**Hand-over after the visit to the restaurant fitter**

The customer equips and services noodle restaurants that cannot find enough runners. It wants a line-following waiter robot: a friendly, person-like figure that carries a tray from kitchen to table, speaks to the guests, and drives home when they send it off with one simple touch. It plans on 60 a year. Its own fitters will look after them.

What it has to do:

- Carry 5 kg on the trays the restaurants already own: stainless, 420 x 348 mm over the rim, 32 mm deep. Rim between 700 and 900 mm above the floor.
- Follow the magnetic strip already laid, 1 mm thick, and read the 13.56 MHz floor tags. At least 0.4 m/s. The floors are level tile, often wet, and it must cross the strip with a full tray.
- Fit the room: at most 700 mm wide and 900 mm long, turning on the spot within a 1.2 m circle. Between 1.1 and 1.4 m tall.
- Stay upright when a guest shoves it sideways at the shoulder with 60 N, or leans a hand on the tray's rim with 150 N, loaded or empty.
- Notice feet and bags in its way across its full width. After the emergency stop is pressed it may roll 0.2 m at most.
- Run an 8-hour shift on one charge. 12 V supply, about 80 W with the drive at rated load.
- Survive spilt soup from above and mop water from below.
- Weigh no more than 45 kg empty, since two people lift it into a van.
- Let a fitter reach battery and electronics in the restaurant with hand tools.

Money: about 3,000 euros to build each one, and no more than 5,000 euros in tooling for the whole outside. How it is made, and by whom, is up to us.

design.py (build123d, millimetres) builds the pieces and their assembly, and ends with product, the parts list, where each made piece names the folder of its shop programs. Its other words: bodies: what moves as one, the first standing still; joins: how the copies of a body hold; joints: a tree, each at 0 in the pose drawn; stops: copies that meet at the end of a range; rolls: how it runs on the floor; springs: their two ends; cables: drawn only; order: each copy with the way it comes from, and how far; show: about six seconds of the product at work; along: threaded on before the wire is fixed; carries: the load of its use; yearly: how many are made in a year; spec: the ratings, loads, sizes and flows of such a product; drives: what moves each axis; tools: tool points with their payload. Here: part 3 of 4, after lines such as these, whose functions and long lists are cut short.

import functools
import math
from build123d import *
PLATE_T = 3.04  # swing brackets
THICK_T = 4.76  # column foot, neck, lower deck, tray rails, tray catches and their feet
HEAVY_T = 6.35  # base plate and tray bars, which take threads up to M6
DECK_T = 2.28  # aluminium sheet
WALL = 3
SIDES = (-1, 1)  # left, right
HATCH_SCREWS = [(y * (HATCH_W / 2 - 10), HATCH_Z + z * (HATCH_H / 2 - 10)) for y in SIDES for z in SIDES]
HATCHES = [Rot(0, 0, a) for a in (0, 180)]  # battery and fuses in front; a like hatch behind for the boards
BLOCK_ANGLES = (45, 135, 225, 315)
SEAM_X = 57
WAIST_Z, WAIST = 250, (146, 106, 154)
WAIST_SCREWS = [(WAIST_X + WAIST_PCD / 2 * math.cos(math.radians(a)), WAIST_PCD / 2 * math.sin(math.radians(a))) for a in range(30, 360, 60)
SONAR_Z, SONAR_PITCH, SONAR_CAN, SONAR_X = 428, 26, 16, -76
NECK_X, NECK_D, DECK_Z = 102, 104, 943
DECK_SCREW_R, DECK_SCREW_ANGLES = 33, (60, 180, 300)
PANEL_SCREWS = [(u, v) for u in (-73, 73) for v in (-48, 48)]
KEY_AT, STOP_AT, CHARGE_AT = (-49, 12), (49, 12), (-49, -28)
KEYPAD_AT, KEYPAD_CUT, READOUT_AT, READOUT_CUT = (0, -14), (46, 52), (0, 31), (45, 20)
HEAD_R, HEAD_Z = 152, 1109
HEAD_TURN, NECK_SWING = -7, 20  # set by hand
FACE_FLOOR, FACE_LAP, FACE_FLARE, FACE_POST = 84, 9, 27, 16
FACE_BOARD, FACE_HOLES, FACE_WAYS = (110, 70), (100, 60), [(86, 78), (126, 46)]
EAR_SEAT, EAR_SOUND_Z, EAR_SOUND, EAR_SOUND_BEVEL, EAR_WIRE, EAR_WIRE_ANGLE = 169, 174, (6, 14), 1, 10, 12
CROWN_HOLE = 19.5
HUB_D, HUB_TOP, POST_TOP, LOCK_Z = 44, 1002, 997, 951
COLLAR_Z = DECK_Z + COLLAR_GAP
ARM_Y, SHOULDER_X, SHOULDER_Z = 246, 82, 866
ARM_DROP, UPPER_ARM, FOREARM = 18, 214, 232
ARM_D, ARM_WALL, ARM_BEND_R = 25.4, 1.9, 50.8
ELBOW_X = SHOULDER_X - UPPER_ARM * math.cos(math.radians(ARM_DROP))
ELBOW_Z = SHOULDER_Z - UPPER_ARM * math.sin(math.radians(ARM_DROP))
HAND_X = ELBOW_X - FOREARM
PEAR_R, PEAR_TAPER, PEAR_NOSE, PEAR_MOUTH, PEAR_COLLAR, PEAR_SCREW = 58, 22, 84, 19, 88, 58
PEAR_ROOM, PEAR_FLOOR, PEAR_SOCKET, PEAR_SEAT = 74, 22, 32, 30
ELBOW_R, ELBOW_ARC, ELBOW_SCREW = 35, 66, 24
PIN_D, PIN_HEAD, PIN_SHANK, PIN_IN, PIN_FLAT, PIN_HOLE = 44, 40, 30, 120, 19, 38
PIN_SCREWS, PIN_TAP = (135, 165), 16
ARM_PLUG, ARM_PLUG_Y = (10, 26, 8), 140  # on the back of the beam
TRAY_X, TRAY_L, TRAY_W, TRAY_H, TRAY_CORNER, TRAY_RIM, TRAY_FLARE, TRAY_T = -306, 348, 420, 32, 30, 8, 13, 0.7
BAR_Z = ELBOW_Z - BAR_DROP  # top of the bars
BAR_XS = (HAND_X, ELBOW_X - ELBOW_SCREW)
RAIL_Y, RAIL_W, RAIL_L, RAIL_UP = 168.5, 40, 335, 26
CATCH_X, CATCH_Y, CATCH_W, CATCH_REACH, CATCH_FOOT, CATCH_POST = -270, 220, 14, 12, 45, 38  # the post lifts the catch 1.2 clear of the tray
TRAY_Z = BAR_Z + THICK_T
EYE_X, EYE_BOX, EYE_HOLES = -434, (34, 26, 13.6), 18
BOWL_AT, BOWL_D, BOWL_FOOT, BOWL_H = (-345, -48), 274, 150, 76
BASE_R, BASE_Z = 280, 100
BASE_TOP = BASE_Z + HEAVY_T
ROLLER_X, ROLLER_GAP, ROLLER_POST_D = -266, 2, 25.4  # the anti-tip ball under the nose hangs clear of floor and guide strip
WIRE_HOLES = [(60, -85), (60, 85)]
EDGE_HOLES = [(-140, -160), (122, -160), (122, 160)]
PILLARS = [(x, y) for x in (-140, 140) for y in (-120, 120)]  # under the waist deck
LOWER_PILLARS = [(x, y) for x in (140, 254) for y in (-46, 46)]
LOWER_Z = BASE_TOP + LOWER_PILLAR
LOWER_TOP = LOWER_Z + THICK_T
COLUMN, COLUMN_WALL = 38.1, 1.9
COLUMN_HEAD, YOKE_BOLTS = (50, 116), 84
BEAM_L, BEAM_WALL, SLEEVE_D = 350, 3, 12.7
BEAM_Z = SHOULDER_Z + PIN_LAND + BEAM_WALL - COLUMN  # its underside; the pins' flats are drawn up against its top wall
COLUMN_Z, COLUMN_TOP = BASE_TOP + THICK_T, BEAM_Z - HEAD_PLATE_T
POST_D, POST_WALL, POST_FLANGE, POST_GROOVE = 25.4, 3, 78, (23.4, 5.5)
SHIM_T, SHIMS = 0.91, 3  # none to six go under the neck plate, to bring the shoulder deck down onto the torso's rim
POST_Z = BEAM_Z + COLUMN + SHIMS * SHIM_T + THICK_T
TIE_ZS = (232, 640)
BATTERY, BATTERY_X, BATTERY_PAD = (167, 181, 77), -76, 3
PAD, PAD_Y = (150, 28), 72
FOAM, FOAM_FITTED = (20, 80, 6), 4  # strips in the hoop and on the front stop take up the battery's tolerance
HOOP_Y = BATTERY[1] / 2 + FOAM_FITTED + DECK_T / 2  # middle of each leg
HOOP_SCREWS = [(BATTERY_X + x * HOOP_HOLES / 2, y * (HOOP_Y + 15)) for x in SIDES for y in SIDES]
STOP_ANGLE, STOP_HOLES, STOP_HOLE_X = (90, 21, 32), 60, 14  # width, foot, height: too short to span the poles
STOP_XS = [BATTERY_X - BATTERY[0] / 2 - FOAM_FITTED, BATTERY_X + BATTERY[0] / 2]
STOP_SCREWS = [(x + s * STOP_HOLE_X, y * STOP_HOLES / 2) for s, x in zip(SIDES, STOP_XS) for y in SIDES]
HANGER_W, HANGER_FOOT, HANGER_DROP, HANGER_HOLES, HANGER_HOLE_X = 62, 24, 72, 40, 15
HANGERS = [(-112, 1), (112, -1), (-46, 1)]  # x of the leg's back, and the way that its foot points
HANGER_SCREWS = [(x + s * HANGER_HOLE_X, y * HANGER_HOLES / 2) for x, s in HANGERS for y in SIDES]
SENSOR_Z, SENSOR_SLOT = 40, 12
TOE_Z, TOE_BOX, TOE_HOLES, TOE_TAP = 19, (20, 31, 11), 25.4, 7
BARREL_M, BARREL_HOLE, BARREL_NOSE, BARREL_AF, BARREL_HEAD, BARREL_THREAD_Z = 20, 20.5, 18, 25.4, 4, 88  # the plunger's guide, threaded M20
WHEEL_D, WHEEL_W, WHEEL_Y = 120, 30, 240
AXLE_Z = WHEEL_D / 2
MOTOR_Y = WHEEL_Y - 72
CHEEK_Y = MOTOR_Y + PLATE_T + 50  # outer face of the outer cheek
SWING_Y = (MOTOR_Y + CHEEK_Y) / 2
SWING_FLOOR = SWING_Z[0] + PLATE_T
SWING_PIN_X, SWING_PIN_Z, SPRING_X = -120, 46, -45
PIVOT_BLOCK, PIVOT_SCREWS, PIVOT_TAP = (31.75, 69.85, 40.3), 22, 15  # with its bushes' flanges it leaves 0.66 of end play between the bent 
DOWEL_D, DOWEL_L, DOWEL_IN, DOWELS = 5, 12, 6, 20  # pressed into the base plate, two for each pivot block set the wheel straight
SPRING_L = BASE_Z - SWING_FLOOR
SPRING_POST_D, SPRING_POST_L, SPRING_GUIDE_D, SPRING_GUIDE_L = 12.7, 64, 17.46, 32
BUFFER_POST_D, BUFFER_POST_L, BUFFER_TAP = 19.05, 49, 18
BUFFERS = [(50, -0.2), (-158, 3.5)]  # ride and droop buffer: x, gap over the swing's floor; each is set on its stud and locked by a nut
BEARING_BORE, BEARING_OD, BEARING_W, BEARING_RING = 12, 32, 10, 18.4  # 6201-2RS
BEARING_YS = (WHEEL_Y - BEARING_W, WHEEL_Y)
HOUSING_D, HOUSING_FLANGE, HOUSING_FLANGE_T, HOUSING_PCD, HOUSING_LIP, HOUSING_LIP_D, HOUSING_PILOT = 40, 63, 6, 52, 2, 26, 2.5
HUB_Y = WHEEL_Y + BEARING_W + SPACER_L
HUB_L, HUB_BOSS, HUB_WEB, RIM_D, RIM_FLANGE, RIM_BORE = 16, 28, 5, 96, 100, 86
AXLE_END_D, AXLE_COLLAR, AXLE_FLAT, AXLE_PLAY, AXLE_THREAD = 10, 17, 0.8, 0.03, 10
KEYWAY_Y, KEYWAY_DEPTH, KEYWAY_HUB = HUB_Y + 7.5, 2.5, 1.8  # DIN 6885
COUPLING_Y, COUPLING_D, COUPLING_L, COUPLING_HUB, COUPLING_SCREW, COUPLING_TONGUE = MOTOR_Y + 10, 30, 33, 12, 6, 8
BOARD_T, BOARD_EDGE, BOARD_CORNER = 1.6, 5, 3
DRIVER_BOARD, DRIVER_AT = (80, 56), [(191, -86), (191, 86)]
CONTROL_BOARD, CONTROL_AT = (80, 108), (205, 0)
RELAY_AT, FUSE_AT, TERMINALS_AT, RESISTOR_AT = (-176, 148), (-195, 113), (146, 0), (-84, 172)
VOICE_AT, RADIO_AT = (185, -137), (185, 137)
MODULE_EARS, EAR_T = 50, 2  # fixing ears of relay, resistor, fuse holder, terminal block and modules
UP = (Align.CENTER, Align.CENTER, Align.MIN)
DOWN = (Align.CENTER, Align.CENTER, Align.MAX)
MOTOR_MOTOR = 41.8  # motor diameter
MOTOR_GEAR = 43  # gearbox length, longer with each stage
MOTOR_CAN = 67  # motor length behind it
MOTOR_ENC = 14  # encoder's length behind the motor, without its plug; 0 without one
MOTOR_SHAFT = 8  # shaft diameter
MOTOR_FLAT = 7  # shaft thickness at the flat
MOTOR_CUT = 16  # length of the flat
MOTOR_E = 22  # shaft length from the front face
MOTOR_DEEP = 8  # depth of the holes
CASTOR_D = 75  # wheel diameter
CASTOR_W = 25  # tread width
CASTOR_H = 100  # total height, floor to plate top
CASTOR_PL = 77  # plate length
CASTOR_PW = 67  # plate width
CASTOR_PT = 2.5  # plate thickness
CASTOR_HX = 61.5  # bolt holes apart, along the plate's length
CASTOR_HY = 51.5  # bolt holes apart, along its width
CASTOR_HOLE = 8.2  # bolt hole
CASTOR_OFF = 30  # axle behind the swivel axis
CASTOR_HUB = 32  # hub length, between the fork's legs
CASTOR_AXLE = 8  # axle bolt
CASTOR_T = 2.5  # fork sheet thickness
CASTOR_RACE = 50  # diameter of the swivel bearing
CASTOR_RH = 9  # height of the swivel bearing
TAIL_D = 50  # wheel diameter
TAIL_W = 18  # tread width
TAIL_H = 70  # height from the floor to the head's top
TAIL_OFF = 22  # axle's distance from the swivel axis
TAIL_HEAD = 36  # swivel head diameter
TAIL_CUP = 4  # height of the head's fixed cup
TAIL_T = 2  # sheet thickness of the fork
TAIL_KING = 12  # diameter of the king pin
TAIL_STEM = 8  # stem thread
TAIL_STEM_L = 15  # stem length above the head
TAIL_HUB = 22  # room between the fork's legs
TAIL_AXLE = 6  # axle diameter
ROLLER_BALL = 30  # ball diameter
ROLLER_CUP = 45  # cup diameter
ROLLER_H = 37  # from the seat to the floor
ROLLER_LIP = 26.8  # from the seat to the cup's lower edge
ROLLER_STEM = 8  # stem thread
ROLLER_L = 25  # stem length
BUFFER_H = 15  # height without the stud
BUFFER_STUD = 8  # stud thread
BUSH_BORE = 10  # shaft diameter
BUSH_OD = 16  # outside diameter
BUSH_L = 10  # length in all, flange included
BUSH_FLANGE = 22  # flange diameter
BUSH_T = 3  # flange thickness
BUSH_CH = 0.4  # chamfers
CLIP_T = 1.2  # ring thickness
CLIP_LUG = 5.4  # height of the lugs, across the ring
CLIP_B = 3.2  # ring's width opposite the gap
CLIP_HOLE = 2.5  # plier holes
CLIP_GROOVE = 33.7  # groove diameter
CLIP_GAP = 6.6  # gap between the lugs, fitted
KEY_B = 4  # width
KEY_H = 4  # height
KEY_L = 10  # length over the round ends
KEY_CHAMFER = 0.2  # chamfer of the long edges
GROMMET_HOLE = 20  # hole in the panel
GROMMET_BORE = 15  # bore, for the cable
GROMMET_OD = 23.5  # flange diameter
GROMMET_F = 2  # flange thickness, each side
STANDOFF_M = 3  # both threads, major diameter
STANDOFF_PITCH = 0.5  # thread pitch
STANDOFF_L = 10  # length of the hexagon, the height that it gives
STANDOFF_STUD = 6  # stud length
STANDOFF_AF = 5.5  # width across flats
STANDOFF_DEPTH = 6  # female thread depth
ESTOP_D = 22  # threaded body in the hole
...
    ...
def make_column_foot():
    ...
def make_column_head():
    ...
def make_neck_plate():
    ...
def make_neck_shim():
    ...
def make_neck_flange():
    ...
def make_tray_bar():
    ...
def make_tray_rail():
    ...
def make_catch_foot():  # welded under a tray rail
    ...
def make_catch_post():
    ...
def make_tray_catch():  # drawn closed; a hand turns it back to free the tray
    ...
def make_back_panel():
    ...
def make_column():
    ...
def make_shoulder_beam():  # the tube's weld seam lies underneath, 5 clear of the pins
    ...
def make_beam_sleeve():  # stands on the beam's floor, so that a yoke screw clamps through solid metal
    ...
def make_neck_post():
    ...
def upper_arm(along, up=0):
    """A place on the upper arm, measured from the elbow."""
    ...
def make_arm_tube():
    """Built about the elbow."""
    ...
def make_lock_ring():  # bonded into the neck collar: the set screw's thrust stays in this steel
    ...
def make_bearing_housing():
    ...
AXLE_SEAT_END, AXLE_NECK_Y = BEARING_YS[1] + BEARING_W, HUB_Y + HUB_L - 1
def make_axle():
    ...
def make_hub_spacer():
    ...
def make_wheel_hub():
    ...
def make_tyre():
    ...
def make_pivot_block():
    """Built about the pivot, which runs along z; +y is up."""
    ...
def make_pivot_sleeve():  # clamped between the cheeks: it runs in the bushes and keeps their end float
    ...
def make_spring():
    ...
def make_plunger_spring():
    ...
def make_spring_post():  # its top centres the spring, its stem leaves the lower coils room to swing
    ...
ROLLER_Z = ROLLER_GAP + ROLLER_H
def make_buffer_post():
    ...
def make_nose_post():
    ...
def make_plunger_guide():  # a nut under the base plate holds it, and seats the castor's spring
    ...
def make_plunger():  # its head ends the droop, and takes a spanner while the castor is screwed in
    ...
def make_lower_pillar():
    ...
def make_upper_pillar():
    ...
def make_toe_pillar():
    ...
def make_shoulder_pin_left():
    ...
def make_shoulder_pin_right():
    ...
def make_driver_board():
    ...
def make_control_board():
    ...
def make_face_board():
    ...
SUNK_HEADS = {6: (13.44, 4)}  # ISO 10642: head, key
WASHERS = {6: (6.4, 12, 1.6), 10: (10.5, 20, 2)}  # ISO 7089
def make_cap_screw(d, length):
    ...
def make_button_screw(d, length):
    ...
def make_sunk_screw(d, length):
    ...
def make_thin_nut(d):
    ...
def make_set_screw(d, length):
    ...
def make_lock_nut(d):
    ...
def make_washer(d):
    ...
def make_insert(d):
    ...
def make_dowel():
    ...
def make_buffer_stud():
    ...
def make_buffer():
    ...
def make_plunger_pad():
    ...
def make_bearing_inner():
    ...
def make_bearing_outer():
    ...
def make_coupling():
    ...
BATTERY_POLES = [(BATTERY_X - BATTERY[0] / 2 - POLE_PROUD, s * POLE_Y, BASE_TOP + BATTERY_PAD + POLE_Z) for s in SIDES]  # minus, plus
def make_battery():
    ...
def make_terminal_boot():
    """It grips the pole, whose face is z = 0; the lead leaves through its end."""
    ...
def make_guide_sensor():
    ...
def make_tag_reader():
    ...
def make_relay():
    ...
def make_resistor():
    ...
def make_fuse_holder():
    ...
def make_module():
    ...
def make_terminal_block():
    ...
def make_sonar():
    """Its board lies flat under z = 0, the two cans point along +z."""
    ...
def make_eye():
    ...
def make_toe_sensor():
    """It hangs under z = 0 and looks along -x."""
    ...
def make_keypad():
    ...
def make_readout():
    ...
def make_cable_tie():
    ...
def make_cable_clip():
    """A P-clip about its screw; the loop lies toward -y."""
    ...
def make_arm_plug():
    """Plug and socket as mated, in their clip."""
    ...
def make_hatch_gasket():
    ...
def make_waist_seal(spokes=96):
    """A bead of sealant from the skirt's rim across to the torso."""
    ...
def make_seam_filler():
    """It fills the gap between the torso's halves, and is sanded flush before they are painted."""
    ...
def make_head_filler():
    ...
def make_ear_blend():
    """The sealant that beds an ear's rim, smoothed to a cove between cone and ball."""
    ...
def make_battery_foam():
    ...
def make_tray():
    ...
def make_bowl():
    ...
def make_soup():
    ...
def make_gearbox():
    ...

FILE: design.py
def make_motor():
    end = -MOTOR_GEAR - MOTOR_CAN
    with BuildPart() as motor:
        with Locations((0, 0, end + MOTOR_CAN / 2)):
            Cylinder(MOTOR_MOTOR / 2, MOTOR_CAN)
        fillet(motor.edges().group_by(Axis.Z)[0], MOTOR_MOTOR * 0.03)
        with Locations((0, 0, end + MOTOR_CAN * 0.45)):
            Cylinder(MOTOR_MOTOR / 2 + 0.08, MOTOR_CAN * 0.6)  # flux ring rolled round the can
        with Locations((0, 0, end - MOTOR_ENC / 2)):
            Cylinder(MOTOR_MOTOR * 0.45, MOTOR_ENC)  # encoder under its cap
            Box(MOTOR_MOTOR / 2 + 3, 18, 8, align=(Align.MIN, Align.CENTER, Align.CENTER))  # six-way plug
    return motor.part


def make_motor_shaft():
    with BuildPart() as shaft:
        with Locations((0, 0, (MOTOR_E - MOTOR_DEEP) / 2)):
            Cylinder(MOTOR_SHAFT / 2, MOTOR_E + MOTOR_DEEP)
        chamfer(shaft.edges().group_by(Axis.Z)[-1], 0.4)
        with Locations((MOTOR_FLAT, 0, MOTOR_E - MOTOR_CUT / 2)):
            Box(MOTOR_SHAFT, MOTOR_SHAFT, MOTOR_CUT, mode=Mode.SUBTRACT)  # the flat
    return shaft.part


def make_castor_plate():
    with BuildPart() as plate:
        with Locations((0, 0, -CASTOR_PT / 2)):
            Box(CASTOR_PL, CASTOR_PW, CASTOR_PT)
        fillet(plate.edges().filter_by(Axis.Z), 2.5 * CASTOR_PT)
        with GridLocations(CASTOR_HX, CASTOR_HY, 2, 2):
            Hole(CASTOR_HOLE / 2)
        with Locations((0, 0, -CASTOR_PT)):  # upper ball race
            Cone(0.36 * CASTOR_RACE, 0.46 * CASTOR_RACE, 0.45 * CASTOR_RH, rotation=(180, 0, 0), align=UP)
        floor = CASTOR_PT + CASTOR_RH + CASTOR_T
        Cylinder(CASTOR_AXLE / 2 + 1, floor + 0.2, align=DOWN)  # king pin, riveted under the fork
        with Locations((0, 0, -floor - 0.2)):
            Cone(0.8 * CASTOR_AXLE + 1, 0.6 * CASTOR_AXLE, 0.3 * CASTOR_AXLE, rotation=(180, 0, 0), align=UP)
        Cylinder(0.8 * CASTOR_AXLE, CASTOR_PT, mode=Mode.SUBTRACT)  # the pin's head lies sunk in the plate
    return plate.part


def make_castor_fork():
    top, axle = -CASTOR_PT - CASTOR_RH, CASTOR_D / 2 - CASTOR_H
    with BuildPart() as fork:
        with BuildSketch(Plane.YZ):  # bent sheet: a crown and two legs
            with Locations((0, top - CASTOR_H)):
                RectangleRounded(CASTOR_HUB + 2 * CASTOR_T, 2 * CASTOR_H, 2.5 * CASTOR_T)
                RectangleRounded(CASTOR_HUB, 2 * CASTOR_H - 2 * CASTOR_T, 1.5 * CASTOR_T, mode=Mode.SUBTRACT)
        extrude(amount=2 * CASTOR_D, both=True)
        with BuildSketch(Plane.XZ):  # outline from the side
            with Locations((-CASTOR_OFF, axle)):
                Circle(1.3 * CASTOR_AXLE)
            with Locations((0, top - CASTOR_RH / 2)):
                Rectangle(CASTOR_RACE, CASTOR_RH)
            make_hull()
        extrude(amount=CASTOR_D, both=True, mode=Mode.INTERSECT)
        with Locations((0, 0, top)):  # lower ball race
            Cone(CASTOR_RACE / 2, 0.46 * CASTOR_RACE, 0.5 * CASTOR_RH, align=UP)
        with Locations((0, 0, top)):
            Cylinder(CASTOR_AXLE / 2 + 1.1, 3 * CASTOR_RH, mode=Mode.SUBTRACT)
        with Locations(Location((-CASTOR_OFF, 0, axle), (90, 0, 0))):
            Cylinder(CASTOR_AXLE / 2, CASTOR_HUB + 2 * CASTOR_T + 1.6 * CASTOR_AXLE)
        for side in (-1, 1):  # bolt head and nut
            with BuildSketch(Plane((-CASTOR_OFF, side * (CASTOR_HUB / 2 + CASTOR_T), axle), (1, 0, 0), (0, side, 0))):
                RegularPolygon(0.8 * CASTOR_AXLE, 6, major_radius=False)
            extrude(amount=0.65 * CASTOR_AXLE)
    return fork.part


def make_castor_wheel():
    with BuildPart() as wheel:
        with Locations(Location((-CASTOR_OFF, 0, CASTOR_D / 2 - CASTOR_H), (90, 0, 0))):
            Cylinder(CASTOR_D / 2, CASTOR_W)
        fillet(wheel.edges().filter_by(GeomType.CIRCLE), 0.16 * CASTOR_W)
        for side in (-1, 1):
            with Locations(Location((-CASTOR_OFF, side * CASTOR_W / 2, CASTOR_D / 2 - CASTOR_H), (90, 0, 0))):
                Cylinder(0.38 * CASTOR_D, 0.06 * CASTOR_W, mode=Mode.SUBTRACT)  # the rim lies in from the tread
                Cylinder(0.33 * CASTOR_D, 0.6 * CASTOR_W, mode=Mode.SUBTRACT)
        with Locations(Location((-CASTOR_OFF, 0, CASTOR_D / 2 - CASTOR_H), (90, 0, 0))):
            Cylinder(0.9 * CASTOR_AXLE + 2, CASTOR_HUB - 0.4)
            Cylinder(CASTOR_AXLE / 2 + 0.1, 2 * CASTOR_HUB, mode=Mode.SUBTRACT)
    return wheel.part


TAIL_WHEEL = Location((TAIL_OFF, 0, TAIL_D / 2 - TAIL_H), (90, 0, 0))


def make_tail_head():
    with BuildPart() as head:
        Cylinder(TAIL_HEAD / 2, TAIL_CUP, align=DOWN)
        fillet(head.edges().sort_by(Axis.Z)[-1], TAIL_CUP / 2)
        Cylinder(TAIL_KING / 2, TAIL_CUP + TAIL_T + 2.4, align=DOWN)
        with Locations((0, 0, -TAIL_CUP - TAIL_T - 0.4)):
            Cylinder(TAIL_KING / 2 + 2.5, 2, align=DOWN)  # the king pin's riveted end, under the fork
        Cylinder(TAIL_STEM / 2, TAIL_STEM_L, align=UP)
        chamfer(head.edges().sort_by(Axis.Z)[-1], 1)
    return head.part


def make_tail_fork():
    top = -TAIL_CUP - 0.2
    with BuildPart() as fork:
        with BuildSketch(Plane.XY.offset(top)):
            Circle(TAIL_HEAD / 2)
            Rectangle(0.7 * TAIL_HEAD, TAIL_HUB + 2 * TAIL_T)
        extrude(amount=-TAIL_T)
        for s in SIDES:  # the legs trail back to the axle
            with BuildSketch(Plane.XZ.offset(s * (TAIL_HUB + TAIL_T) / 2)):
                with Locations((0, top - TAIL_T / 2)):
                    Rectangle(0.7 * TAIL_HEAD, TAIL_T)
                with Locations((TAIL_OFF, TAIL_D / 2 - TAIL_H)):
                    Circle(1.3 * TAIL_AXLE)
                make_hull()
            extrude(amount=TAIL_T / 2, both=True)
        with Locations(TAIL_WHEEL):
            Cylinder(0.85 * TAIL_AXLE, TAIL_HUB + 2 * TAIL_T + 0.8 * TAIL_AXLE)  # axle heads
            Cylinder(0.85 * TAIL_AXLE, TAIL_HUB, mode=Mode.SUBTRACT)
            Cylinder(TAIL_AXLE / 2, TAIL_HUB)
        Cylinder(TAIL_KING / 2 + 0.1, 2 * (TAIL_T - top), mode=Mode.SUBTRACT)
    return fork.part


def make_tail_wheel():
    with BuildPart() as wheel:
        with Locations(TAIL_WHEEL):
            Cylinder(TAIL_D / 2, TAIL_W)
            fillet(wheel.edges().filter_by(GeomType.CIRCLE), 0.2 * TAIL_W)
            Cylinder(0.37 * TAIL_D, TAIL_W, mode=Mode.SUBTRACT)
            Cylinder(0.37 * TAIL_D, TAIL_W / 2)  # the wheel's web, set in from the tread
            Cylinder(1.15 * TAIL_AXLE, TAIL_HUB - 0.4)
            Cylinder(TAIL_AXLE / 2 + 0.1, TAIL_HUB, mode=Mode.SUBTRACT)
    return wheel.part


def make_roller_housing():
    middle = ROLLER_BALL / 2 - ROLLER_H
    mouth = math.sqrt(ROLLER_BALL**2 / 4 - (middle + ROLLER_LIP) ** 2)  # the ball's radius at the lower edge
    with BuildPart() as housing:
        Cylinder(ROLLER_CUP / 2, -middle, align=DOWN)
        fillet(housing.edges().group_by(Axis.Z)[-1], 0.12 * ROLLER_CUP)
        with Locations((0, 0, middle)):
            Cone(mouth + 1, ROLLER_CUP / 2, ROLLER_LIP + middle, align=DOWN)  # cover that keeps the ball in
            Sphere(ROLLER_BALL / 2 + 0.1, mode=Mode.SUBTRACT)
        Cylinder(ROLLER_STEM / 2, ROLLER_L, align=UP)
        chamfer(housing.edges().group_by(Axis.Z)[-1], 0.1 * ROLLER_STEM)
    return housing.part


def make_roller_ball():
    with BuildPart() as roller:
        with Locations((0, 0, ROLLER_BALL / 2 - ROLLER_H)):
            Sphere(ROLLER_BALL / 2)
    return roller.part

def make_bush():
    with BuildPart() as bush:
        with Locations((0, 0, BUSH_T - BUSH_L)):
            Cylinder(BUSH_OD / 2, BUSH_L, align=UP)
        Cylinder(BUSH_FLANGE / 2, BUSH_T, align=UP)
        Cylinder(BUSH_BORE / 2, 3 * BUSH_L, mode=Mode.SUBTRACT)
        rims = bush.edges().filter_by(GeomType.CIRCLE).group_by(Axis.Z)
        chamfer(rims[0] + rims[-1], BUSH_CH)
    return bush.part


def make_circlip():
    outer = CLIP_GROOVE / 2  # it presses on the groove's floor
    reach, across = outer - CLIP_LUG + CLIP_HOLE, CLIP_GAP / 2 + CLIP_HOLE  # a plier hole from the middle of the ring, and of the gap
    turn = math.asin(across / reach)
    with BuildPart() as ring:
        with BuildSketch() as flat:
            Circle(outer + CLIP_B)
            with Locations((0, -0.2 * CLIP_B)):
                Circle(outer - 0.8 * CLIP_B, mode=Mode.SUBTRACT)  # off centre: the ring thins towards its lugs
            with Locations(Location((0, 0, 0), (0, 0, math.degrees(turn)))):
                with Locations((-CLIP_GAP / 4, -outer)):
                    Rectangle(2 * CLIP_HOLE + CLIP_GAP / 2, 2 * CLIP_LUG)
            mirror(about=Plane.YZ)
            Circle(outer, mode=Mode.INTERSECT)
            Rectangle(CLIP_GAP, 2 * outer, align=(Align.CENTER, Align.MAX), mode=Mode.SUBTRACT)
            fillet(flat.vertices(), 0.2 * CLIP_B)
            with Locations(*[(side * across, -reach * math.cos(turn)) for side in (-1, 1)]):
                Circle(CLIP_HOLE / 2, mode=Mode.SUBTRACT)  # for the pliers
        extrude(amount=CLIP_T)
    return ring.part


def make_key():
    with BuildPart() as key:
        with BuildSketch():
            SlotOverall(KEY_L, KEY_B)
        extrude(amount=KEY_H)
        chamfer(key.faces().sort_by(Axis.Z)[0].edges() + key.faces().sort_by(Axis.Z)[-1].edges(), KEY_CHAMFER)
    return key.part


def make_grommet(panel):
    with BuildPart() as grommet:
        with Locations((0, 0, GROMMET_F / 2), (0, 0, -panel - GROMMET_F / 2)):
            Cylinder(GROMMET_OD / 2, GROMMET_F)
        fillet(grommet.edges(), 0.4 * GROMMET_F)
        with Locations((0, 0, -panel / 2)):
            Cylinder(GROMMET_HOLE / 2, panel)  # the groove that the panel sits in
        with Locations((0, 0, GROMMET_F)):
            Cylinder(GROMMET_BORE / 2, panel + 2 * GROMMET_F, align=DOWN, mode=Mode.SUBTRACT)
        rims = grommet.edges().filter_by(GeomType.CIRCLE).filter_by(lambda e: abs(e.radius - GROMMET_BORE / 2) < 0.01).sort_by(Axis.Z)
        fillet(rims, 0.2 * GROMMET_F)
    return grommet.part


def make_standoff():
    with BuildPart() as standoff:
        Cylinder(0.59 * STANDOFF_AF, STANDOFF_L, align=UP)
        chamfer(standoff.edges().filter_by(GeomType.CIRCLE), 0.08 * STANDOFF_AF)  # turned ends, which cut the hexagon's corners
        with BuildSketch():
            RegularPolygon(STANDOFF_AF / 2, 6, major_radius=False, rotation=30)
        extrude(amount=STANDOFF_L, mode=Mode.INTERSECT)
        with Locations((0, 0, STANDOFF_L)):
            Cylinder(STANDOFF_M / 2, STANDOFF_DEPTH, align=DOWN, mode=Mode.SUBTRACT)  # female thread, at its major diameter
        Cylinder(STANDOFF_M / 2 - 0.65 * STANDOFF_PITCH, 1.5 * STANDOFF_PITCH, align=DOWN)  # undercut
        with Locations((0, 0, -1.5 * STANDOFF_PITCH)):
            Cylinder(STANDOFF_M / 2, STANDOFF_STUD - 1.5 * STANDOFF_PITCH, align=DOWN)  # stud
        chamfer(standoff.edges().group_by(Axis.Z)[0], 0.6 * STANDOFF_PITCH)
    return standoff.part


def make_stop_body():
    with BuildPart() as body:
        Cylinder(ESTOP_COLLAR / 2, ESTOP_COLLAR_H, align=UP)
        fillet(body.edges().group_by(Axis.Z)[-1], 1.2)
        Cylinder(ESTOP_D / 2, ESTOP_MAX_PANEL + ESTOP_NUT_H + 2, rotation=(180, 0, 0), align=UP)
        with Locations((0, 0, ESTOP_COLLAR_H)):
            Cylinder(0.41 * ESTOP_D + 0.15, 2 * ESTOP_TRAVEL + 2, mode=Mode.SUBTRACT)  # the head's stem slides here
    return body.part


def make_stop_head():
    with BuildPart() as head:
        with Locations((0, 0, ESTOP_RISE - ESTOP_HEAD_H / 2)):
            Cylinder(ESTOP_HEAD / 2, ESTOP_HEAD_H)
        fillet(head.edges().group_by(Axis.Z)[-1], 0.5 * ESTOP_HEAD_H)
        fillet(head.edges().group_by(Axis.Z)[0], 1.5)
        with Locations((0, 0, ESTOP_COLLAR_H - 0.8)):
            Cylinder(0.41 * ESTOP_D, ESTOP_RISE - ESTOP_COLLAR_H - 2, align=UP)
    return head.part


def make_stop_nut():
    with BuildPart() as nut:
        with Locations((0, 0, -ESTOP_PANEL - ESTOP_NUT_H / 2)):
            Cylinder(ESTOP_NUT / 2, ESTOP_NUT_H)
            with PolarLocations(ESTOP_NUT / 2, 12):
                Cylinder(0.05 * ESTOP_NUT, ESTOP_NUT_H, mode=Mode.SUBTRACT)
            Cylinder(ESTOP_D / 2, ESTOP_NUT_H, mode=Mode.SUBTRACT)
    return nut.part


def make_stop_contacts():
    top = -ESTOP_MAX_PANEL - ESTOP_NUT_H - 2
    with BuildPart() as contacts:
        with Locations((0, 0, top - 3)):
            Box(ESTOP_COLLAR, ESTOP_COLLAR, 6)  # coupling on the body's end
        fillet(contacts.edges().filter_by(Axis.Z), 2)
        with Locations((0, 0, (top - 6 - ESTOP_DEEP) / 2)):
            with GridLocations(ESTOP_BLOCK_W, 0, ESTOP_BLOCKS, 1):
                Box(ESTOP_BLOCK_W - 0.3, ESTOP_BLOCK_L, ESTOP_DEEP + top - 6)
        with GridLocations(ESTOP_BLOCK_W, ESTOP_BLOCK_L, ESTOP_BLOCKS, 2):
            with Locations((0, 0, 8 - ESTOP_DEEP)):
                Box(4.5, 12, 4.5, mode=Mode.SUBTRACT)  # the wire goes in at the block's end
        with GridLocations(ESTOP_BLOCK_W, ESTOP_BLOCK_L - 10, ESTOP_BLOCKS, 2):
            with Locations((0, 0, -ESTOP_DEEP)):
                Cylinder(ESTOP_SCREW / 2 + 0.5, 6, mode=Mode.SUBTRACT)
            with Locations((0, 0, 2.2 - ESTOP_DEEP)):
                Cylinder(ESTOP_SCREW / 2, 2.4)  # terminal screw, sunk
            with Locations((0, 0, 1 - ESTOP_DEEP)):
                Box(ESTOP_SCREW, 1, 1.6, mode=Mode.SUBTRACT)
    return contacts.part


def make_keysw_head():
    with BuildPart() as head:
        with Locations((0, 0, KEYSW_RIM / 2)):
            Cylinder(KEYSW_BEZEL / 2, KEYSW_RIM)
        chamfer(head.edges().group_by(Axis.Z)[-1], 1.5)
        with Locations((0, 0, -8)):
            Cylinder(11, 16)  # M22 barrel through the panel
        with Locations((0, 11.5, -0.4 * KEYSW_PANEL)):
            Box(3, 2.4, 0.8 * KEYSW_PANEL)  # lug that sits in the hole's notch
        with Locations((0, 0, KEYSW_RIM / 2 + 1)):
            Cylinder(KEYSW_FACE / 2 + 0.15, KEYSW_RIM - 2, mode=Mode.SUBTRACT)  # pocket for the turning part
        with Locations((0, 0, -9)):
            Cylinder(8, 14, mode=Mode.SUBTRACT)
    return head.part


def make_keysw_nut():
    with BuildPart() as nut:
        with Locations((0, 0, -KEYSW_PANEL - 2.5)):
            Cylinder(14.3, 5)
            Cylinder(11, 5, mode=Mode.SUBTRACT)
            with PolarLocations(14.6, 12):
                Cylinder(1.2, 5, mode=Mode.SUBTRACT)  # grips for the ring spanner
    return nut.part


def make_keysw_lock():
    with BuildPart() as lock:
        with Locations((0, 0, KEYSW_RIM / 2 + 1.75)):
            Cylinder(KEYSW_FACE / 2, KEYSW_RIM - 0.5)
        chamfer(lock.edges().group_by(Axis.Z)[-1], 0.6)
        with Locations((0, 0, (KEYSW_RIM + KEYSW_TALL) / 2 - 6)):
            Box(2, 8, KEYSW_TALL - KEYSW_RIM - 12)  # the key's blade
        with BuildSketch(Plane.YZ):
            with Locations((0, KEYSW_TALL - 10)):
                RectangleRounded(24, 20, 7)
            with Locations((0, KEYSW_TALL - 5)):
                Circle(2.5, mode=Mode.SUBTRACT)  # for a key ring
        extrude(amount=1, both=True)
    return lock.part.rotate(Axis.Z, KEYSW_DRAWN)


def make_keysw_contacts():
    deep = KEYSW_DEPTH - 20
    with BuildPart() as block:
        with Locations((0, 0, -16)):
            Box(30, 34, 8)  # carrier, clamped on the barrel
        with Locations((0, 0, -14)):
            Cylinder(11, 4, mode=Mode.SUBTRACT)
        with Locations((0, 0, -20 - deep / 2)):
            with GridLocations(20, 1, KEYSW_BLOCKS, 1):
                Box(9.8, 40, deep)
        with Locations((0, 0, -KEYSW_DEPTH)):
            with GridLocations(20, 30, KEYSW_BLOCKS, 2):
                Cylinder(3.3, 8, mode=Mode.SUBTRACT)
        with Locations((0, 0, -KEYSW_DEPTH + 3)):
            with GridLocations(20, 30, KEYSW_BLOCKS, 2):
                Cylinder(2.9, 2)  # terminal screws
                with Locations((0, 0, -1)):
                    Box(5, 0.8, 1.2, mode=Mode.SUBTRACT)
        with Locations((0, 0, -KEYSW_DEPTH + 8)):
            with GridLocations(20, 40, KEYSW_BLOCKS, 2):
                Box(5, 8, 4, mode=Mode.SUBTRACT)  # wire entries
    return block.part


def make_gx_socket():
    with BuildPart() as socket:
        Cylinder(GX_THREAD / 2, GX_BACK, align=DOWN)
        Cylinder(GX_FLANGE / 2, GX_FT, align=DOWN)
        Cylinder(GX_THREAD / 2, GX_FRONT, align=UP)
        with Locations((0, 0, 1)):
            Cylinder(GX_INSIDE / 2, GX_FRONT, align=UP, mode=Mode.SUBTRACT)
            with Locations((0, GX_INSIDE / 2)):  # the slot for the plug's key
                Box(2.2, 1.2, GX_FRONT, align=UP, mode=Mode.SUBTRACT)
        with Locations(*[(s * GX_PC / 2, 0, -GX_BACK - GX_CUP) for s in SIDES]):
            Cylinder(GX_PIND / 2, GX_L - 2, align=UP)
    return socket.part


def make_gx_nut():
    with BuildPart() as nut:
        with BuildSketch(Plane.XY.offset(DECK_T)):
            RegularPolygon(GX_NUT / 2, 6, major_radius=False)
            Circle(GX_THREAD / 2 + 0.04, mode=Mode.SUBTRACT)
        extrude(amount=GX_NUTT)
    return nut.part


def make_button_body():
    with BuildPart() as body:
        with Locations((0, 0, BUTTON_HEAD_H / 2)):
            Cylinder(BUTTON_HEAD / 2, BUTTON_HEAD_H)
        chamfer(body.edges().sort_by(Axis.Z)[-1], 0.8)
        with Locations((0, 0, -BUTTON_THREAD_L / 2)):
            Cylinder(BUTTON_BARREL / 2, BUTTON_THREAD_L)
        with Locations((0, 0, -BUTTON_DEPTH / 2)):
            Cylinder(BUTTON_BARREL / 2 - 1, BUTTON_DEPTH)  # plastic switch block
        with Locations(*[(x, y, -BUTTON_DEPTH - BUTTON_TAB_L / 2) for x, y in BUTTON_TABS]):
            Box(0.5, 2.8, BUTTON_TAB_L)
        with Locations(*[Location((x, y, -BUTTON_DEPTH - BUTTON_TAB_L + 2), (0, 90, 0)) for x, y in BUTTON_TABS]):
            Cylinder(0.6, 1, mode=Mode.SUBTRACT)
        with Locations((0, 0, BUTTON_HEAD_H - 2.6 - BUTTON_TRAVEL)):
            Cylinder(BUTTON_BUTTON / 2 + 0.1, 9, align=UP, mode=Mode.SUBTRACT)
    return body.part


def make_button_cap():
    with BuildPart() as button:
        with Locations((0, 0, BUTTON_HEAD_H - 2.5)):
            Cylinder(BUTTON_BUTTON / 2, 2.5 + BUTTON_RAISE, align=UP)
        fillet(button.edges().sort_by(Axis.Z)[-1], 0.25)
    return button.part


def make_button_nut():
    with BuildPart() as nut:
        with BuildSketch(Plane.XY.offset(-BUTTON_PANEL)):
            RegularPolygon(BUTTON_NUT / 2, 6, major_radius=False)
            Circle(BUTTON_BARREL / 2 + 0.04, mode=Mode.SUBTRACT)
        extrude(amount=-3)
    return nut.part


def make_speaker_basket():
    a, b, g = SPEAKER_D / 2 - SPEAKER_RIM - 0.8, SPEAKER_FLOOR / 2, -SPEAKER_RIM_H
    with BuildPart() as basket:
        with BuildSketch(Plane.XZ):  # 0.5 mm sheet, pressed to a tray with a flat rim
            with BuildLine():
                Polyline((0, -SPEAKER_TRAY), (b, -SPEAKER_TRAY), (a, g), (SPEAKER_D / 2, g), (SPEAKER_D / 2, g - 0.5), (a + 0.5, g - 0.5), (b + 0.4, -SPEAKER_TRAY - 0.5), (0, -SPEAKER_TRAY - 0.5), close=True)
            make_face()
        revolve(axis=Axis.Z)
        with PolarLocations((SPEAKER_CUP + SPEAKER_FLOOR) / 4, 6):
            Cylinder(SPEAKER_VENT / 2, 100, mode=Mode.SUBTRACT)
        with Locations((0, 0, -SPEAKER_H)):
            Cylinder(SPEAKER_CUP / 2, SPEAKER_H - SPEAKER_TRAY, align=UP)  # the magnet in its cup
        fillet(basket.edges().group_by(Axis.Z)[0], 0.5)
    return basket.part


def make_speaker_cone():
    a, g, c = SPEAKER_D / 2 - SPEAKER_RIM, -SPEAKER_RIM_H, SPEAKER_CUP * 0.36
    roll, low = 0.07 * SPEAKER_D, -SPEAKER_TRAY + 0.6
    with BuildPart() as cone:
        with BuildSketch(Plane.XZ):  # rim, roll, cone and dome: one curve drawn twice, 0.25 mm apart
            with BuildLine():
                for up in (0, 0.25):
                    Line((a - 0.02, g + up), (a - 0.8, g + up))
                    ThreePointArc((a - 0.8, g + up), (a - 0.8 - roll / 2, g + up + 0.1 * roll), (a - 0.8 - roll, g + up))
                    Line((a - 0.8 - roll, g + up), (c, low + up))
                    ThreePointArc((c, low + up), (c / 2, low + up + 0.19 * c), (0, low + up + 0.25 * c))
                Line((a - 0.02, g), (a - 0.02, g + 0.25))
                Line((0, low + 0.25 * c), (0, low + 0.25 * c + 0.25))
            make_face()
        revolve(axis=Axis.Z)
    return cone.part


def make_speaker_gasket():
    with BuildPart() as gasket:
        Cylinder(SPEAKER_D / 2, SPEAKER_RIM_H, align=DOWN)
        Cylinder(SPEAKER_D / 2 - SPEAKER_RIM, SPEAKER_RIM_H, align=DOWN, mode=Mode.SUBTRACT)
    return gasket.part


def make_speaker_terminals():
    wide = (SPEAKER_FLOOR - SPEAKER_CUP) / 2 - 0.6
    with BuildPart() as terminals:
        with Locations((0, -(SPEAKER_FLOOR + SPEAKER_CUP) / 4, -SPEAKER_TRAY - 0.5)):
            Box(SPEAKER_CUP * 0.38, wide, 0.6, align=DOWN)
        with Locations((-SPEAKER_CUP * 0.1, -(SPEAKER_FLOOR + SPEAKER_CUP) / 4, -SPEAKER_TRAY - 1.1), (SPEAKER_CUP * 0.1, -(SPEAKER_FLOOR + SPEAKER_CUP) / 4, -SPEAKER_TRAY - 1.1)):
            Cylinder(min(wide, SPEAKER_CUP * 0.2) * 0.4, 0.2, align=DOWN)  # solder
    return terminals.part


# ================================================================ places
FLIP = Rot(180, 0, 0)
DRIVES = [facing((0, 0, AXLE_Z), (0, s, 0), (0, 0, 1)) for s in SIDES]  # z runs outward along the axle, x points up
CASTORS = [Pos(x, y, BASE_Z) * Rot(0, 0, 180) for x, y in CASTOR_AXES]
TAILS = [Pos(x, y, TAIL_H) for x, y in TAIL_AXES]
ROLLER = Pos(ROLLER_X, 0, ROLLER_Z)
BUFFER_PLACES = [Pos(x, s * SWING_Y, SWING_FLOOR + gap + BUFFER_H) for s in SIDES for x, gap in BUFFERS]
TOES = [Pos(0, 0, TOE_Z) * place for s in SIDES for place in toe_places(s)]
CLIPS = [Pos(x, y, BASE_TOP) * Rot(0, 0, math.copysign(90, y) - 90) for x, y in LOOP_SCREWS] + [Pos(x, y, BASE_Z) * Rot(0, 0, turn) * FLIP for x, y, turn in TOE_CLIPS]
HANGER_PLACES = [Pos(x, 0, BASE_Z) * Rot(0, 0, 90 - 90 * s) for x, s in HANGERS]
SENSOR_PLACES = [hanger * Pos(0, 0, SENSOR_Z - BASE_Z) for hanger in HANGER_PLACES]
SHOULDERS = [Pos(SHOULDER_X, s * ARM_Y, SHOULDER_Z) for s in SIDES]
ELBOWS = [Pos(ELBOW_X, s * ARM_Y, ELBOW_Z) for s in SIDES]
HANDS = [Pos(HAND_X, s * ARM_Y, ELBOW_Z) for s in SIDES]
CATCHES = [Pos(CATCH_X, s * CATCH_Y, BAR_Z) * Rot(0, 0, 90 - 90 * s) for s in SIDES]
PANEL_FACE = PANEL * Pos(0, 0, DECK_T)
KEY_PLACE, STOP_PLACE, CHARGE_PLACE = PANEL_FACE * Pos(KEY_AT), PANEL_FACE * Pos(STOP_AT), PANEL * Pos(CHARGE_AT)
HEAD = Pos(NECK_X, 0, HEAD_Z) * Rot(0, 0, HEAD_TURN)
FACE = HEAD * VISOR * Pos(0, 0, FACE_FLOOR + FACE_POST)
VISOR_PLACES = [HEAD * VISOR * facing(way * HEAD_R, way) for way in VISOR_WAYS]
SPEAKERS = [HEAD * ear * Pos(0, 0, EAR_SEAT) * Rot(0, 0, 90) for ear in EARS]
CROWN = HEAD * Pos(0, 0, math.sqrt(HEAD_R**2 - (CROWN_HOLE / 2) ** 2))
FOAM_PLACES = [
    facing((BATTERY_X, 0, BASE_TOP + HOOP_TOP - MID), (0, 0, -1), (1, 0, 0)),
    *[facing((BATTERY_X, s * (HOOP_Y - MID), BASE_TOP + HOOP_TOP / 2), (0, -s, 0), (0, 0, 1)) for s in SIDES],
    facing((STOP_XS[0], 0, BASE_TOP + STOP_ANGLE[2] - FOAM[0] / 2), (1, 0, 0), (0, 0, 1)),
]
HATCH_PLACES = [hatch * on_dome(y, z) for hatch in HATCHES for y, z in HATCH_SCREWS]
ARM_PLUGS = [Pos(SHOULDER_X + COLUMN / 2, s * ARM_PLUG_Y, BEAM_Z + COLUMN / 2) for s in SIDES]
BOARD_Z = LOWER_TOP + STANDOFF_L
LOCK_SCREW, COUPLING_SET = 25, 8  # lengths of the set screws

if __name__ == "__main__":
    assembly = Compound(children=[
        # chassis
        Pos(0, 0, BASE_Z) * make_base_plate(),  # Base plate-1
        *[Pos(x, y, BASE_TOP) * make_grommet(HEAVY_T) for x, y in WIRE_HOLES + EDGE_HOLES],  # Base grommet
        *[place * make_sensor_hanger() for place in HANGER_PLACES],  # Sensor hanger
        *[place * make_guide_sensor() for place in SENSOR_PLACES[:2]],  # Guide sensor
        SENSOR_PLACES[2] * make_tag_reader(),  # Tag reader-1
        *[place * facing((DECK_T, s * HANGER_HOLES / 2, 0), (1, 0, 0)) * make_button_screw(4, 10) for place in SENSOR_PLACES for s in SIDES],  # Sensor screw
        *[Pos(x, y, BASE_Z - DECK_T) * FLIP * make_button_screw(5, 8) for x, y in HANGER_SCREWS],  # Hanger screw
        *[place * make_castor_plate() for place in CASTORS],  # Castor plate
        *[place * make_castor_fork() for place in CASTORS],  # Castor fork
        *[place * make_castor_wheel() for place in CASTORS],  # Castor wheel
        *[Pos(x, y, BASE_Z - CASTOR_PT) * FLIP * make_washer(6) for x, y in CASTOR_BOLTS],  # Castor washer
        *[Pos(x, y, BASE_Z - CASTOR_PT - WASHERS[6][2]) * FLIP * make_button_screw(6, 10) for x, y in CASTOR_BOLTS],  # Castor screw
        *[Pos(x, y) * make_plunger_guide() for x, y in TAIL_AXES],  # Plunger guide
        *[Pos(x, y, BASE_Z) * FLIP * make_thin_nut(BARREL_M) for x, y in TAIL_AXES],  # Plunger guide nut
        *[Pos(x, y) * make_plunger() for x, y in TAIL_AXES],  # Plunger
        *[place * make_plunger_spring() for place in TAILS],  # Plunger spring
        *[place * make_plunger_pad() for place in TAILS],  # Plunger pad
        *[place * make_tail_head() for place in TAILS],  # Rear castor head
        *[place * make_tail_fork() for place in TAILS],  # Rear castor fork
        *[place * make_tail_wheel() for place in TAILS],  # Rear castor wheel
        ROLLER * make_nose_post(),  # Nose post-1
        Pos(ROLLER_X, 0, BASE_TOP - (ROLLER_SINK - SUNK_HEADS[6][0]) / 2) * make_sunk_screw(6, 16),  # Nose screw-1
        ROLLER * make_roller_housing(),  # Nose ball housing-1
        ROLLER * make_roller_ball(),  # Nose ball-1
        # toe sensors
        *[Pos(x, y, TOE_Z + DECK_T) * make_toe_pillar() for x, y in TOE_POSTS],  # Toe pillar
        *[Pos(x, y, BASE_TOP) * make_cap_screw(6, 16) for x, y in TOE_POSTS],  # Toe pillar screw
        *[place * make_toe_shelf() for place in (Pos(0, 0, TOE_Z + DECK_T) * FLIP, Pos(0, 0, TOE_Z))],  # Toe shelf
        *[Pos(x, y, TOE_Z) * FLIP * make_button_screw(6, 12) for x, y in TOE_POSTS],  # Toe shelf screw
        *[place * make_toe_sensor() for place in TOES],  # Toe sensor
        *[place * Pos(0, s * TOE_HOLES / 2, DECK_T) * make_button_screw(3, 8) for place in TOES for s in SIDES],  # Toe sensor screw
        # drives
        make_swing_bracket_left(),  # Swing bracket left-1
        make_swing_bracket_right(),  # Swing bracket right-1
        *[drive * Pos(0, 0, MOTOR_Y) * make_gearbox() for drive in DRIVES],  # Gearbox
        *[drive * Pos(0, 0, MOTOR_Y) * Rot(0, 0, 90 * s) * make_motor() for s, drive in zip(SIDES, DRIVES)],  # Motor
        *[drive * Pos(0, 0, MOTOR_Y) * make_motor_shaft() for drive in DRIVES],  # Motor shaft
        *[drive * Pos(x, y, MOTOR_Y + PLATE_T) * make_cap_screw(4, 10) for drive in DRIVES for x, y in MOTOR_SCREWS],  # Motor screw
        *[drive * Pos(0, 0, COUPLING_Y) * make_coupling() for drive in DRIVES],  # Coupling
        *[drive * facing((flat + COUPLING_SET, 0, COUPLING_Y + z), (1, 0, 0)) * make_set_screw(4, COUPLING_SET) for drive in DRIVES for flat, z in ((MOTOR_FLAT - MOTOR_SHAFT / 2, COUPLING_SCREW), (AXLE_END_D / 2 - AXLE_FLAT, COUPLING_L - COUPLING_SCREW))],  # Coupling screw
        *[drive * make_bearing_housing() for drive in DRIVES],  # Bearing housing
        *[drive * Pos(x, y, CHEEK_Y + HOUSING_FLANGE_T) * make_cap_screw(5, 16) for drive in DRIVES for x, y in HOUSING_SCREWS],  # Housing screw
        *[drive * Pos(x, y, CHEEK_Y - PLATE_T) * FLIP * make_lock_nut(5) for drive in DRIVES for x, y in HOUSING_SCREWS],  # Housing nut
        *[drive * Pos(0, 0, y) * make_bearing_outer() for drive in DRIVES for y in BEARING_YS],  # Bearing outer ring
        *[drive * Pos(0, 0, y) * make_bearing_inner() for drive in DRIVES for y in BEARING_YS],  # Bearing inner ring
        *[drive * Pos(0, 0, BEARING_YS[0] - CLIP_T) * make_circlip() for drive in DRIVES],  # Circlip
        *[drive * make_axle() for drive in DRIVES],  # Axle
        *[drive * Pos(0, 0, AXLE_SEAT_END) * make_hub_spacer() for drive in DRIVES],  # Hub spacer
        *[drive * facing((BEARING_BORE / 2 - KEYWAY_DEPTH, 0, KEYWAY_Y), (1, 0, 0), (0, 0, 1)) * make_key() for drive in DRIVES],  # Key
        *[drive * make_wheel_hub() for drive in DRIVES],  # Wheel hub
        *[drive * Pos(0, 0, WHEEL_Y) * make_tyre() for drive in DRIVES],  # Tyre
        *[drive * Pos(0, 0, HUB_Y + HUB_L) * make_washer(10) for drive in DRIVES],  # Axle washer
        *[drive * Pos(0, 0, HUB_Y + HUB_L + WASHERS[10][2]) * make_lock_nut(10) for drive in DRIVES],  # Axle nut
        *[facing((SWING_PIN_X, s * SWING_Y, SWING_PIN_Z), (0, -1, 0), (1, 0, 0)) * make_pivot_block() for s in SIDES],  # Pivot block
        *[facing((SWING_PIN_X, s * SWING_Y + k * PIVOT_BLOCK[2] / 2, SWING_PIN_Z), (0, k, 0)) * make_bush() for s in SIDES for k in SIDES],  # Pivot bush
        *[Pos(x, y, BASE_Z - DOWEL_IN) * make_dowel() for x, y in PIVOT_DOWELS],  # Pivot dowel
        *[facing((SWING_PIN_X, s * (MOTOR_Y + PLATE_T), SWING_PIN_Z), (0, s, 0)) * make_pivot_sleeve() for s in SIDES],  # Pivot sleeve
        *[facing((SWING_PIN_X, s * CHEEK_Y, SWING_PIN_Z), (0, s, 0)) * make_cap_screw(6, 65) for s in SIDES],  # Pivot screw
        *[facing((SWING_PIN_X, s * MOTOR_Y, SWING_PIN_Z), (0, -s, 0)) * make_lock_nut(6) for s in SIDES],  # Pivot nut
        *[Pos(x, y, BASE_Z - SPRING_L) * make_spring() for x, y in SPRING_POSTS],  # Spring
        *[Pos(x, y, BASE_Z - SPRING_POST_L) * make_spring_post() for x, y in SPRING_POSTS],  # Spring post
        *[Pos(x, y, BASE_Z - BUFFER_POST_L) * make_buffer_post() for x, y in BUFFER_POSTS],  # Buffer post
        *[Pos(x, y, BASE_Z - BUFFER_POST_L) * FLIP * make_thin_nut(BUFFER_STUD) for x, y in BUFFER_POSTS],  # Buffer nut
        *[place * make_buffer_stud() for place in BUFFER_PLACES],  # Buffer stud
        *[place * make_buffer() for place in BUFFER_PLACES],  # Buffer
        *[Pos(x, y, BASE_TOP) * make_cap_screw(6, 16) for x, y in PIVOT_BOLTS + SPRING_POSTS + BUFFER_POSTS],  # Drive screw
        # battery, column, decks
        *[Pos(BATTERY_X, s * PAD_Y, BASE_TOP) * make_battery_pad() for s in SIDES],  # Battery pad
        Pos(BATTERY_X, 0, BASE_TOP + BATTERY_PAD) * make_battery(),  # Battery-1
        *[facing(at, (-1, 0, 0)) * make_terminal_boot() for at in BATTERY_POLES],  # Terminal boot
        Pos(BATTERY_X, 0, BASE_TOP) * make_battery_hoop(),  # Battery hoop-1
        *[place * make_battery_foam() for place in FOAM_PLACES],  # Battery foam
        *[Pos(x, 0, BASE_TOP) * Rot(0, 0, 90 - 90 * s) * make_battery_stop() for s, x in zip(SIDES, STOP_XS)],  # Battery stop
        *[Pos(x, y, BASE_TOP + DECK_T) * make_button_screw(5, 8) for x, y in HOOP_SCREWS + STOP_SCREWS],  # Battery screw
        Pos(SHOULDER_X, 0, BASE_TOP) * make_column_foot(),  # Column foot-1
        Pos(SHOULDER_X, 0, COLUMN_Z) * make_column(),  # Column-1
        Pos(SHOULDER_X, 0, COLUMN_TOP) * make_column_head(),  # Column head-1
        *[Pos(x, y, COLUMN_Z) * make_cap_screw(8, 25) for x, y in FOOT_BOLTS],  # Foot screw
        *[Pos(x, y, BASE_Z) * FLIP * make_lock_nut(8) for x, y in FOOT_BOLTS],  # Foot nut
        *[Pos(SHOULDER_X, 0, z) * make_cable_tie() for z in TIE_ZS],  # Cable tie
        *[place * make_cable_clip() for place in CLIPS],  # Cable clip
        *[place * Pos(0, 0, EAR_T) * make_button_screw(4, 8) for place in CLIPS],  # Clip screw
        Pos(*RELAY_AT, BASE_TOP) * make_relay(),  # Relay-1
        Pos(*RESISTOR_AT, BASE_TOP) * make_resistor(),  # Braking resistor-1
        Pos(*FUSE_AT, BASE_TOP) * make_fuse_holder(),  # Fuse holder-1
        Pos(*VOICE_AT, BASE_TOP) * make_module(),  # Voice module-1
        Pos(*RADIO_AT, BASE_TOP) * make_module(),  # Radio module-1
        *[Pos(x, y, BASE_TOP + EAR_T) * make_button_screw(4, 8) for x, y in GEAR_SCREWS],  # Switchgear screw
        *[Pos(x, y, BASE_TOP) * make_lower_pillar() for x, y in LOWER_PILLARS],  # Lower pillar
        *[Pos(x, y, BASE_TOP) * make_upper_pillar() for x, y in PILLARS],  # Upper pillar
        *[Pos(x, y, BASE_Z) * FLIP * make_cap_screw(6, 16) for x, y in LOWER_PILLARS + PILLARS],  # Pillar screw
        Pos(0, 0, LOWER_Z) * make_lower_deck(),  # Lower deck-1
        *[Pos(x, y, LOWER_TOP) * make_button_screw(6, 12) for x, y in LOWER_PILLARS],  # Lower deck screw
        *[Pos(x, y, LOWER_TOP) * make_standoff() for x, y in LOWER_TAPS[3]],  # Standoff

        *[Pos(x, y, BOARD_Z) * make_driver_board() for x, y in DRIVER_AT],  # Driver board
        Pos(*CONTROL_AT, BOARD_Z) * make_control_board(),  # Control board-1
        *[Pos(x, y, BOARD_Z + BOARD_T) * make_button_screw(3, 6) for x, y in LOWER_TAPS[3]],  # Board screw
        Pos(*TERMINALS_AT, LOWER_TOP) * Rot(0, 0, 90) * make_terminal_block(),  # Terminal block-1
        *[Pos(x, y, LOWER_TOP + EAR_T) * make_button_screw(4, 8) for x, y in LOWER_TAPS[4]],  # Terminal screw
        Pos(0, 0, WAIST_Z - DECK_T) * make_waist_deck(),  # Waist deck-1
        *[Pos(x, y, WAIST_Z) * make_button_screw(6, 12) for x, y in PILLARS],  # Waist deck screw
        # skirt
        make_skirt(),  # Skirt-1
        *[Rot(0, 0, a - 180) * make_skirt_block() for a in BLOCK_ANGLES],  # Skirt block
        *[Pos(x, y, BASE_TOP) * FLIP * make_insert(5) for x, y in SKIRT_SCREWS],  # Skirt insert
        *[Pos(x, y, BASE_Z) * FLIP * make_cap_screw(5, 12) for x, y in SKIRT_SCREWS],  # Skirt screw
        *[hatch * make_hatch_ledge() for hatch in HATCHES],  # Hatch ledge
        *[place * Pos(0, 0, -WALL) * make_insert(4) for place in HATCH_PLACES],  # Hatch insert
        *[hatch * make_hatch_gasket() for hatch in HATCHES],  # Hatch gasket
        *[hatch * make_hatch() for hatch in HATCHES],  # Hatch
        *[place * make_button_screw(4, 10) for place in HATCH_PLACES],  # Hatch screw
        # torso
        make_torso_front(),  # Torso front-1
        make_torso_back(),  # Torso back-1
        make_waist_ring(),  # Waist ring-1
        *[Pos(x, y, WAIST_Z) * FLIP * make_insert(5) for x, y in WAIST_SCREWS],  # Waist insert
        *[Pos(x, y, WAIST_Z - DECK_T) * FLIP * make_cap_screw(5, 10) for x, y in WAIST_SCREWS],  # Waist screw
        make_waist_seal(),  # Waist seal-1
        make_seam_strip_left(),  # Seam strip left-1
        make_seam_strip_right(),  # Seam strip right-1
        make_upper_seam_strip_left(),  # Upper seam strip left-1
        make_upper_seam_strip_right(),  # Upper seam strip right-1
        *[place * make_seam_filler() for place in (Pos(2 * SEAM_X, 0) * Rot(0, 0, 180), Pos())],  # Seam filler
        make_shoulder_lip_left(),  # Shoulder lip left-1
        make_shoulder_lip_right(),  # Shoulder lip right-1
        make_sonar_holder(),  # Sonar holder-1
        facing((SONAR_X, 0, SONAR_Z), (-1, 0, 0), (0, 1, 0)) * make_sonar(),  # Sonar-1
        make_shoulder_deck(),  # Shoulder deck-1
        *[Pos(NECK_X, 0, DECK_Z) * Pos(polar(DECK_SCREW_R, a)) * make_cap_screw(4, 8) for a in DECK_SCREW_ANGLES],  # Shoulder deck screw
        # back panel
        make_panel_frame(),  # Panel frame-1
        *[PANEL * Pos(at) * make_insert(4) for at in PANEL_SCREWS],  # Panel insert
        PANEL * make_back_panel(),  # Back panel-1
        *[PANEL_FACE * Pos(at) * make_button_screw(4, 8) for at in PANEL_SCREWS],  # Panel screw
        KEY_PLACE * make_keysw_head(),  # Key switch-1
        KEY_PLACE * make_keysw_lock(),  # Key switch lock-1
        KEY_PLACE * make_keysw_nut(),  # Key switch nut-1
        KEY_PLACE * make_keysw_contacts(),  # Key switch contacts-1
        STOP_PLACE * make_stop_body(),  # Stop button-1
        STOP_PLACE * make_stop_head(),  # Stop button head-1
        STOP_PLACE * make_stop_nut(),  # Stop button nut-1
        STOP_PLACE * make_stop_contacts(),  # Stop button contacts-1
        CHARGE_PLACE * make_gx_socket(),  # Charging socket-1
        CHARGE_PLACE * make_gx_nut(),  # Charging socket nut-1
        PANEL_FACE * Pos(KEYPAD_AT) * make_keypad(),  # Keypad-1
        PANEL_FACE * Pos(READOUT_AT) * make_readout(),  # Readout-1
        # shoulders, arms and tray
        Pos(SHOULDER_X, 0, BEAM_Z + COLUMN / 2) * make_shoulder_beam(),  # Shoulder beam-1
        *[Pos(SHOULDER_X, s * YOKE_BOLTS / 2, BEAM_Z + BEAM_WALL) * make_beam_sleeve() for s in SIDES],  # Beam sleeve
        *[place * make_arm_plug() for place in ARM_PLUGS],  # Arm plug
        *[Pos(SHOULDER_X, 0, BEAM_Z + COLUMN + k * SHIM_T) * make_neck_shim() for k in range(SHIMS)],  # Neck shim
        Pos(SHOULDER_X, 0, POST_Z - THICK_T) * make_neck_plate(),  # Neck plate-1
        Pos(NECK_X, 0, POST_Z) * make_neck_post(),  # Neck post-1
        Pos(NECK_X, 0, DECK_Z - WALL - THICK_T) * make_neck_flange(),  # Neck flange-1
        *[Pos(SHOULDER_X, s * YOKE_BOLTS / 2, POST_Z) * make_cap_screw(8, 60) for s in SIDES],  # Yoke screw
        Pos(SHOULDER_X, 0, SHOULDER_Z) * make_shoulder_pin_left(),  # Shoulder pin left-1
        Pos(SHOULDER_X, 0, SHOULDER_Z) * make_shoulder_pin_right(),  # Shoulder pin right-1
        *[Pos(SHOULDER_X, s * y, BEAM_Z + COLUMN) * make_cap_screw(6, 16) for s in SIDES for y in PIN_SCREWS],  # Pin screw
        SHOULDERS[0] * upper_arm(0) * make_shoulder_cover_left(),  # Shoulder cover left-1
        SHOULDERS[1] * upper_arm(0) * make_shoulder_cover_right(),  # Shoulder cover right-1
        *[shoulder * Rot(90 - 90 * s, 0, 0) * make_shoulder_collar() for s, shoulder in zip(SIDES, SHOULDERS)],  # Shoulder collar
        *[elbow * make_arm_tube() for elbow in ELBOWS],  # Arm tube
        *[elbow * upper_arm(UPPER_ARM, PIN_FLAT) * make_cap_screw(5, 40) for elbow in ELBOWS],  # Arm screw
        *[elbow * upper_arm(UPPER_ARM - PEAR_SCREW, PEAR_SEAT) * make_cap_screw(4, 55) for elbow in ELBOWS],  # Cover screw
        *[elbow * make_elbow_cover() for elbow in ELBOWS],  # Elbow cover
        *[elbow * Pos(-ELBOW_SCREW, 0, ARM_D / 2) * make_cap_screw(5, 60) for elbow in ELBOWS],  # Elbow screw
        *[hand * make_hand() for hand in HANDS],  # Hand
        *[hand * Pos(0, 0, ARM_D / 2) * make_cap_screw(5, 60) for hand in HANDS],  # Hand screw
        *[Pos(x, s * ARM_Y, BAR_Z) * make_tray_spacer() for x in BAR_XS for s in SIDES],  # Tray spacer
        *[Pos(x, 0, BAR_Z - HEAVY_T) * make_tray_bar() for x in BAR_XS],  # Tray bar
        *[Pos(TRAY_X, s * RAIL_Y, BAR_Z) * make_tray_rail() for s in SIDES],  # Tray rail
        *[place * Pos(0, 0, -THICK_T) * make_catch_foot() for place in CATCHES],  # Catch foot
        *[place * make_catch_post() for place in CATCHES],  # Catch post
        *[place * Pos(0, 0, CATCH_POST) * make_tray_catch() for place in CATCHES],  # Tray catch
        *[place * Pos(0, 0, CATCH_POST + THICK_T) * make_cap_screw(5, 55) for place in CATCHES],  # Catch screw
        *[place * Pos(0, 0, -THICK_T) * FLIP * make_lock_nut(5) for place in CATCHES],  # Catch nut
        *[Pos(EYE_X, s * RAIL_Y, BAR_Z) * make_eye() for s in SIDES],  # Infrared sensor
        *[Pos(EYE_X + k * EYE_HOLES / 2, s * RAIL_Y, BAR_Z - EYE_BOX[2]) * FLIP * make_cap_screw(3, 18) for s in SIDES for k in SIDES],  # Infrared screw
        Pos(TRAY_X, 0, TRAY_Z) * make_tray(),  # Tray-1
        Pos(*BOWL_AT, TRAY_Z + TRAY_T) * make_bowl(),  # Bowl-1
        Pos(*BOWL_AT, TRAY_Z + TRAY_T) * make_soup(),  # Soup-1
        # head
        HEAD * make_neck_collar(),  # Neck collar-1
        HEAD * Pos(0, 0, COLLAR_Z - HEAD_Z) * make_lock_ring(),  # Lock ring-1
        HEAD * facing((POST_GROOVE[0] / 2 + LOCK_SCREW, 0, LOCK_Z - HEAD_Z), (1, 0, 0)) * make_set_screw(5, LOCK_SCREW),  # Neck screw-1
        HEAD * HEAD_BACK * make_head_back(),  # Head back-1
        HEAD * HEAD_FRONT * make_head_ring(),  # Head ring-1
        HEAD * HEAD_FRONT * make_head_front(),  # Head front-1
        HEAD * HEAD_FRONT * make_head_filler(),  # Head filler-1
        HEAD * VISOR * make_face_frame(),  # Face frame-1
        *[FACE * Pos(at) * make_insert(3) for at in corners(*FACE_HOLES)],  # Face insert
        FACE * make_face_board(),  # Face board-1
        *[FACE * Pos(*at, BOARD_T) * make_button_screw(3, 6) for at in corners(*FACE_HOLES)],  # Face screw
        *[place * Pos(0, 0, -WALL) * make_insert(3) for place in VISOR_PLACES],  # Visor insert
        HEAD * VISOR * make_visor(),  # Visor-1
        *[place * make_button_screw(3, 8) for place in VISOR_PLACES],  # Visor screw
        *[HEAD * ear * make_ear() for ear in EARS],  # Ear
        *[HEAD * ear * make_ear_blend() for ear in EARS],  # Ear blend
        *[place * make_speaker_basket() for place in SPEAKERS],  # Speaker
        *[place * make_speaker_cone() for place in SPEAKERS],  # Speaker cone
        *[place * make_speaker_gasket() for place in SPEAKERS],  # Speaker gasket
        *[place * make_speaker_terminals() for place in SPEAKERS],  # Speaker terminals
        CROWN * make_button_body(),  # Crown button-1
        CROWN * make_button_cap(),  # Crown button cap-1
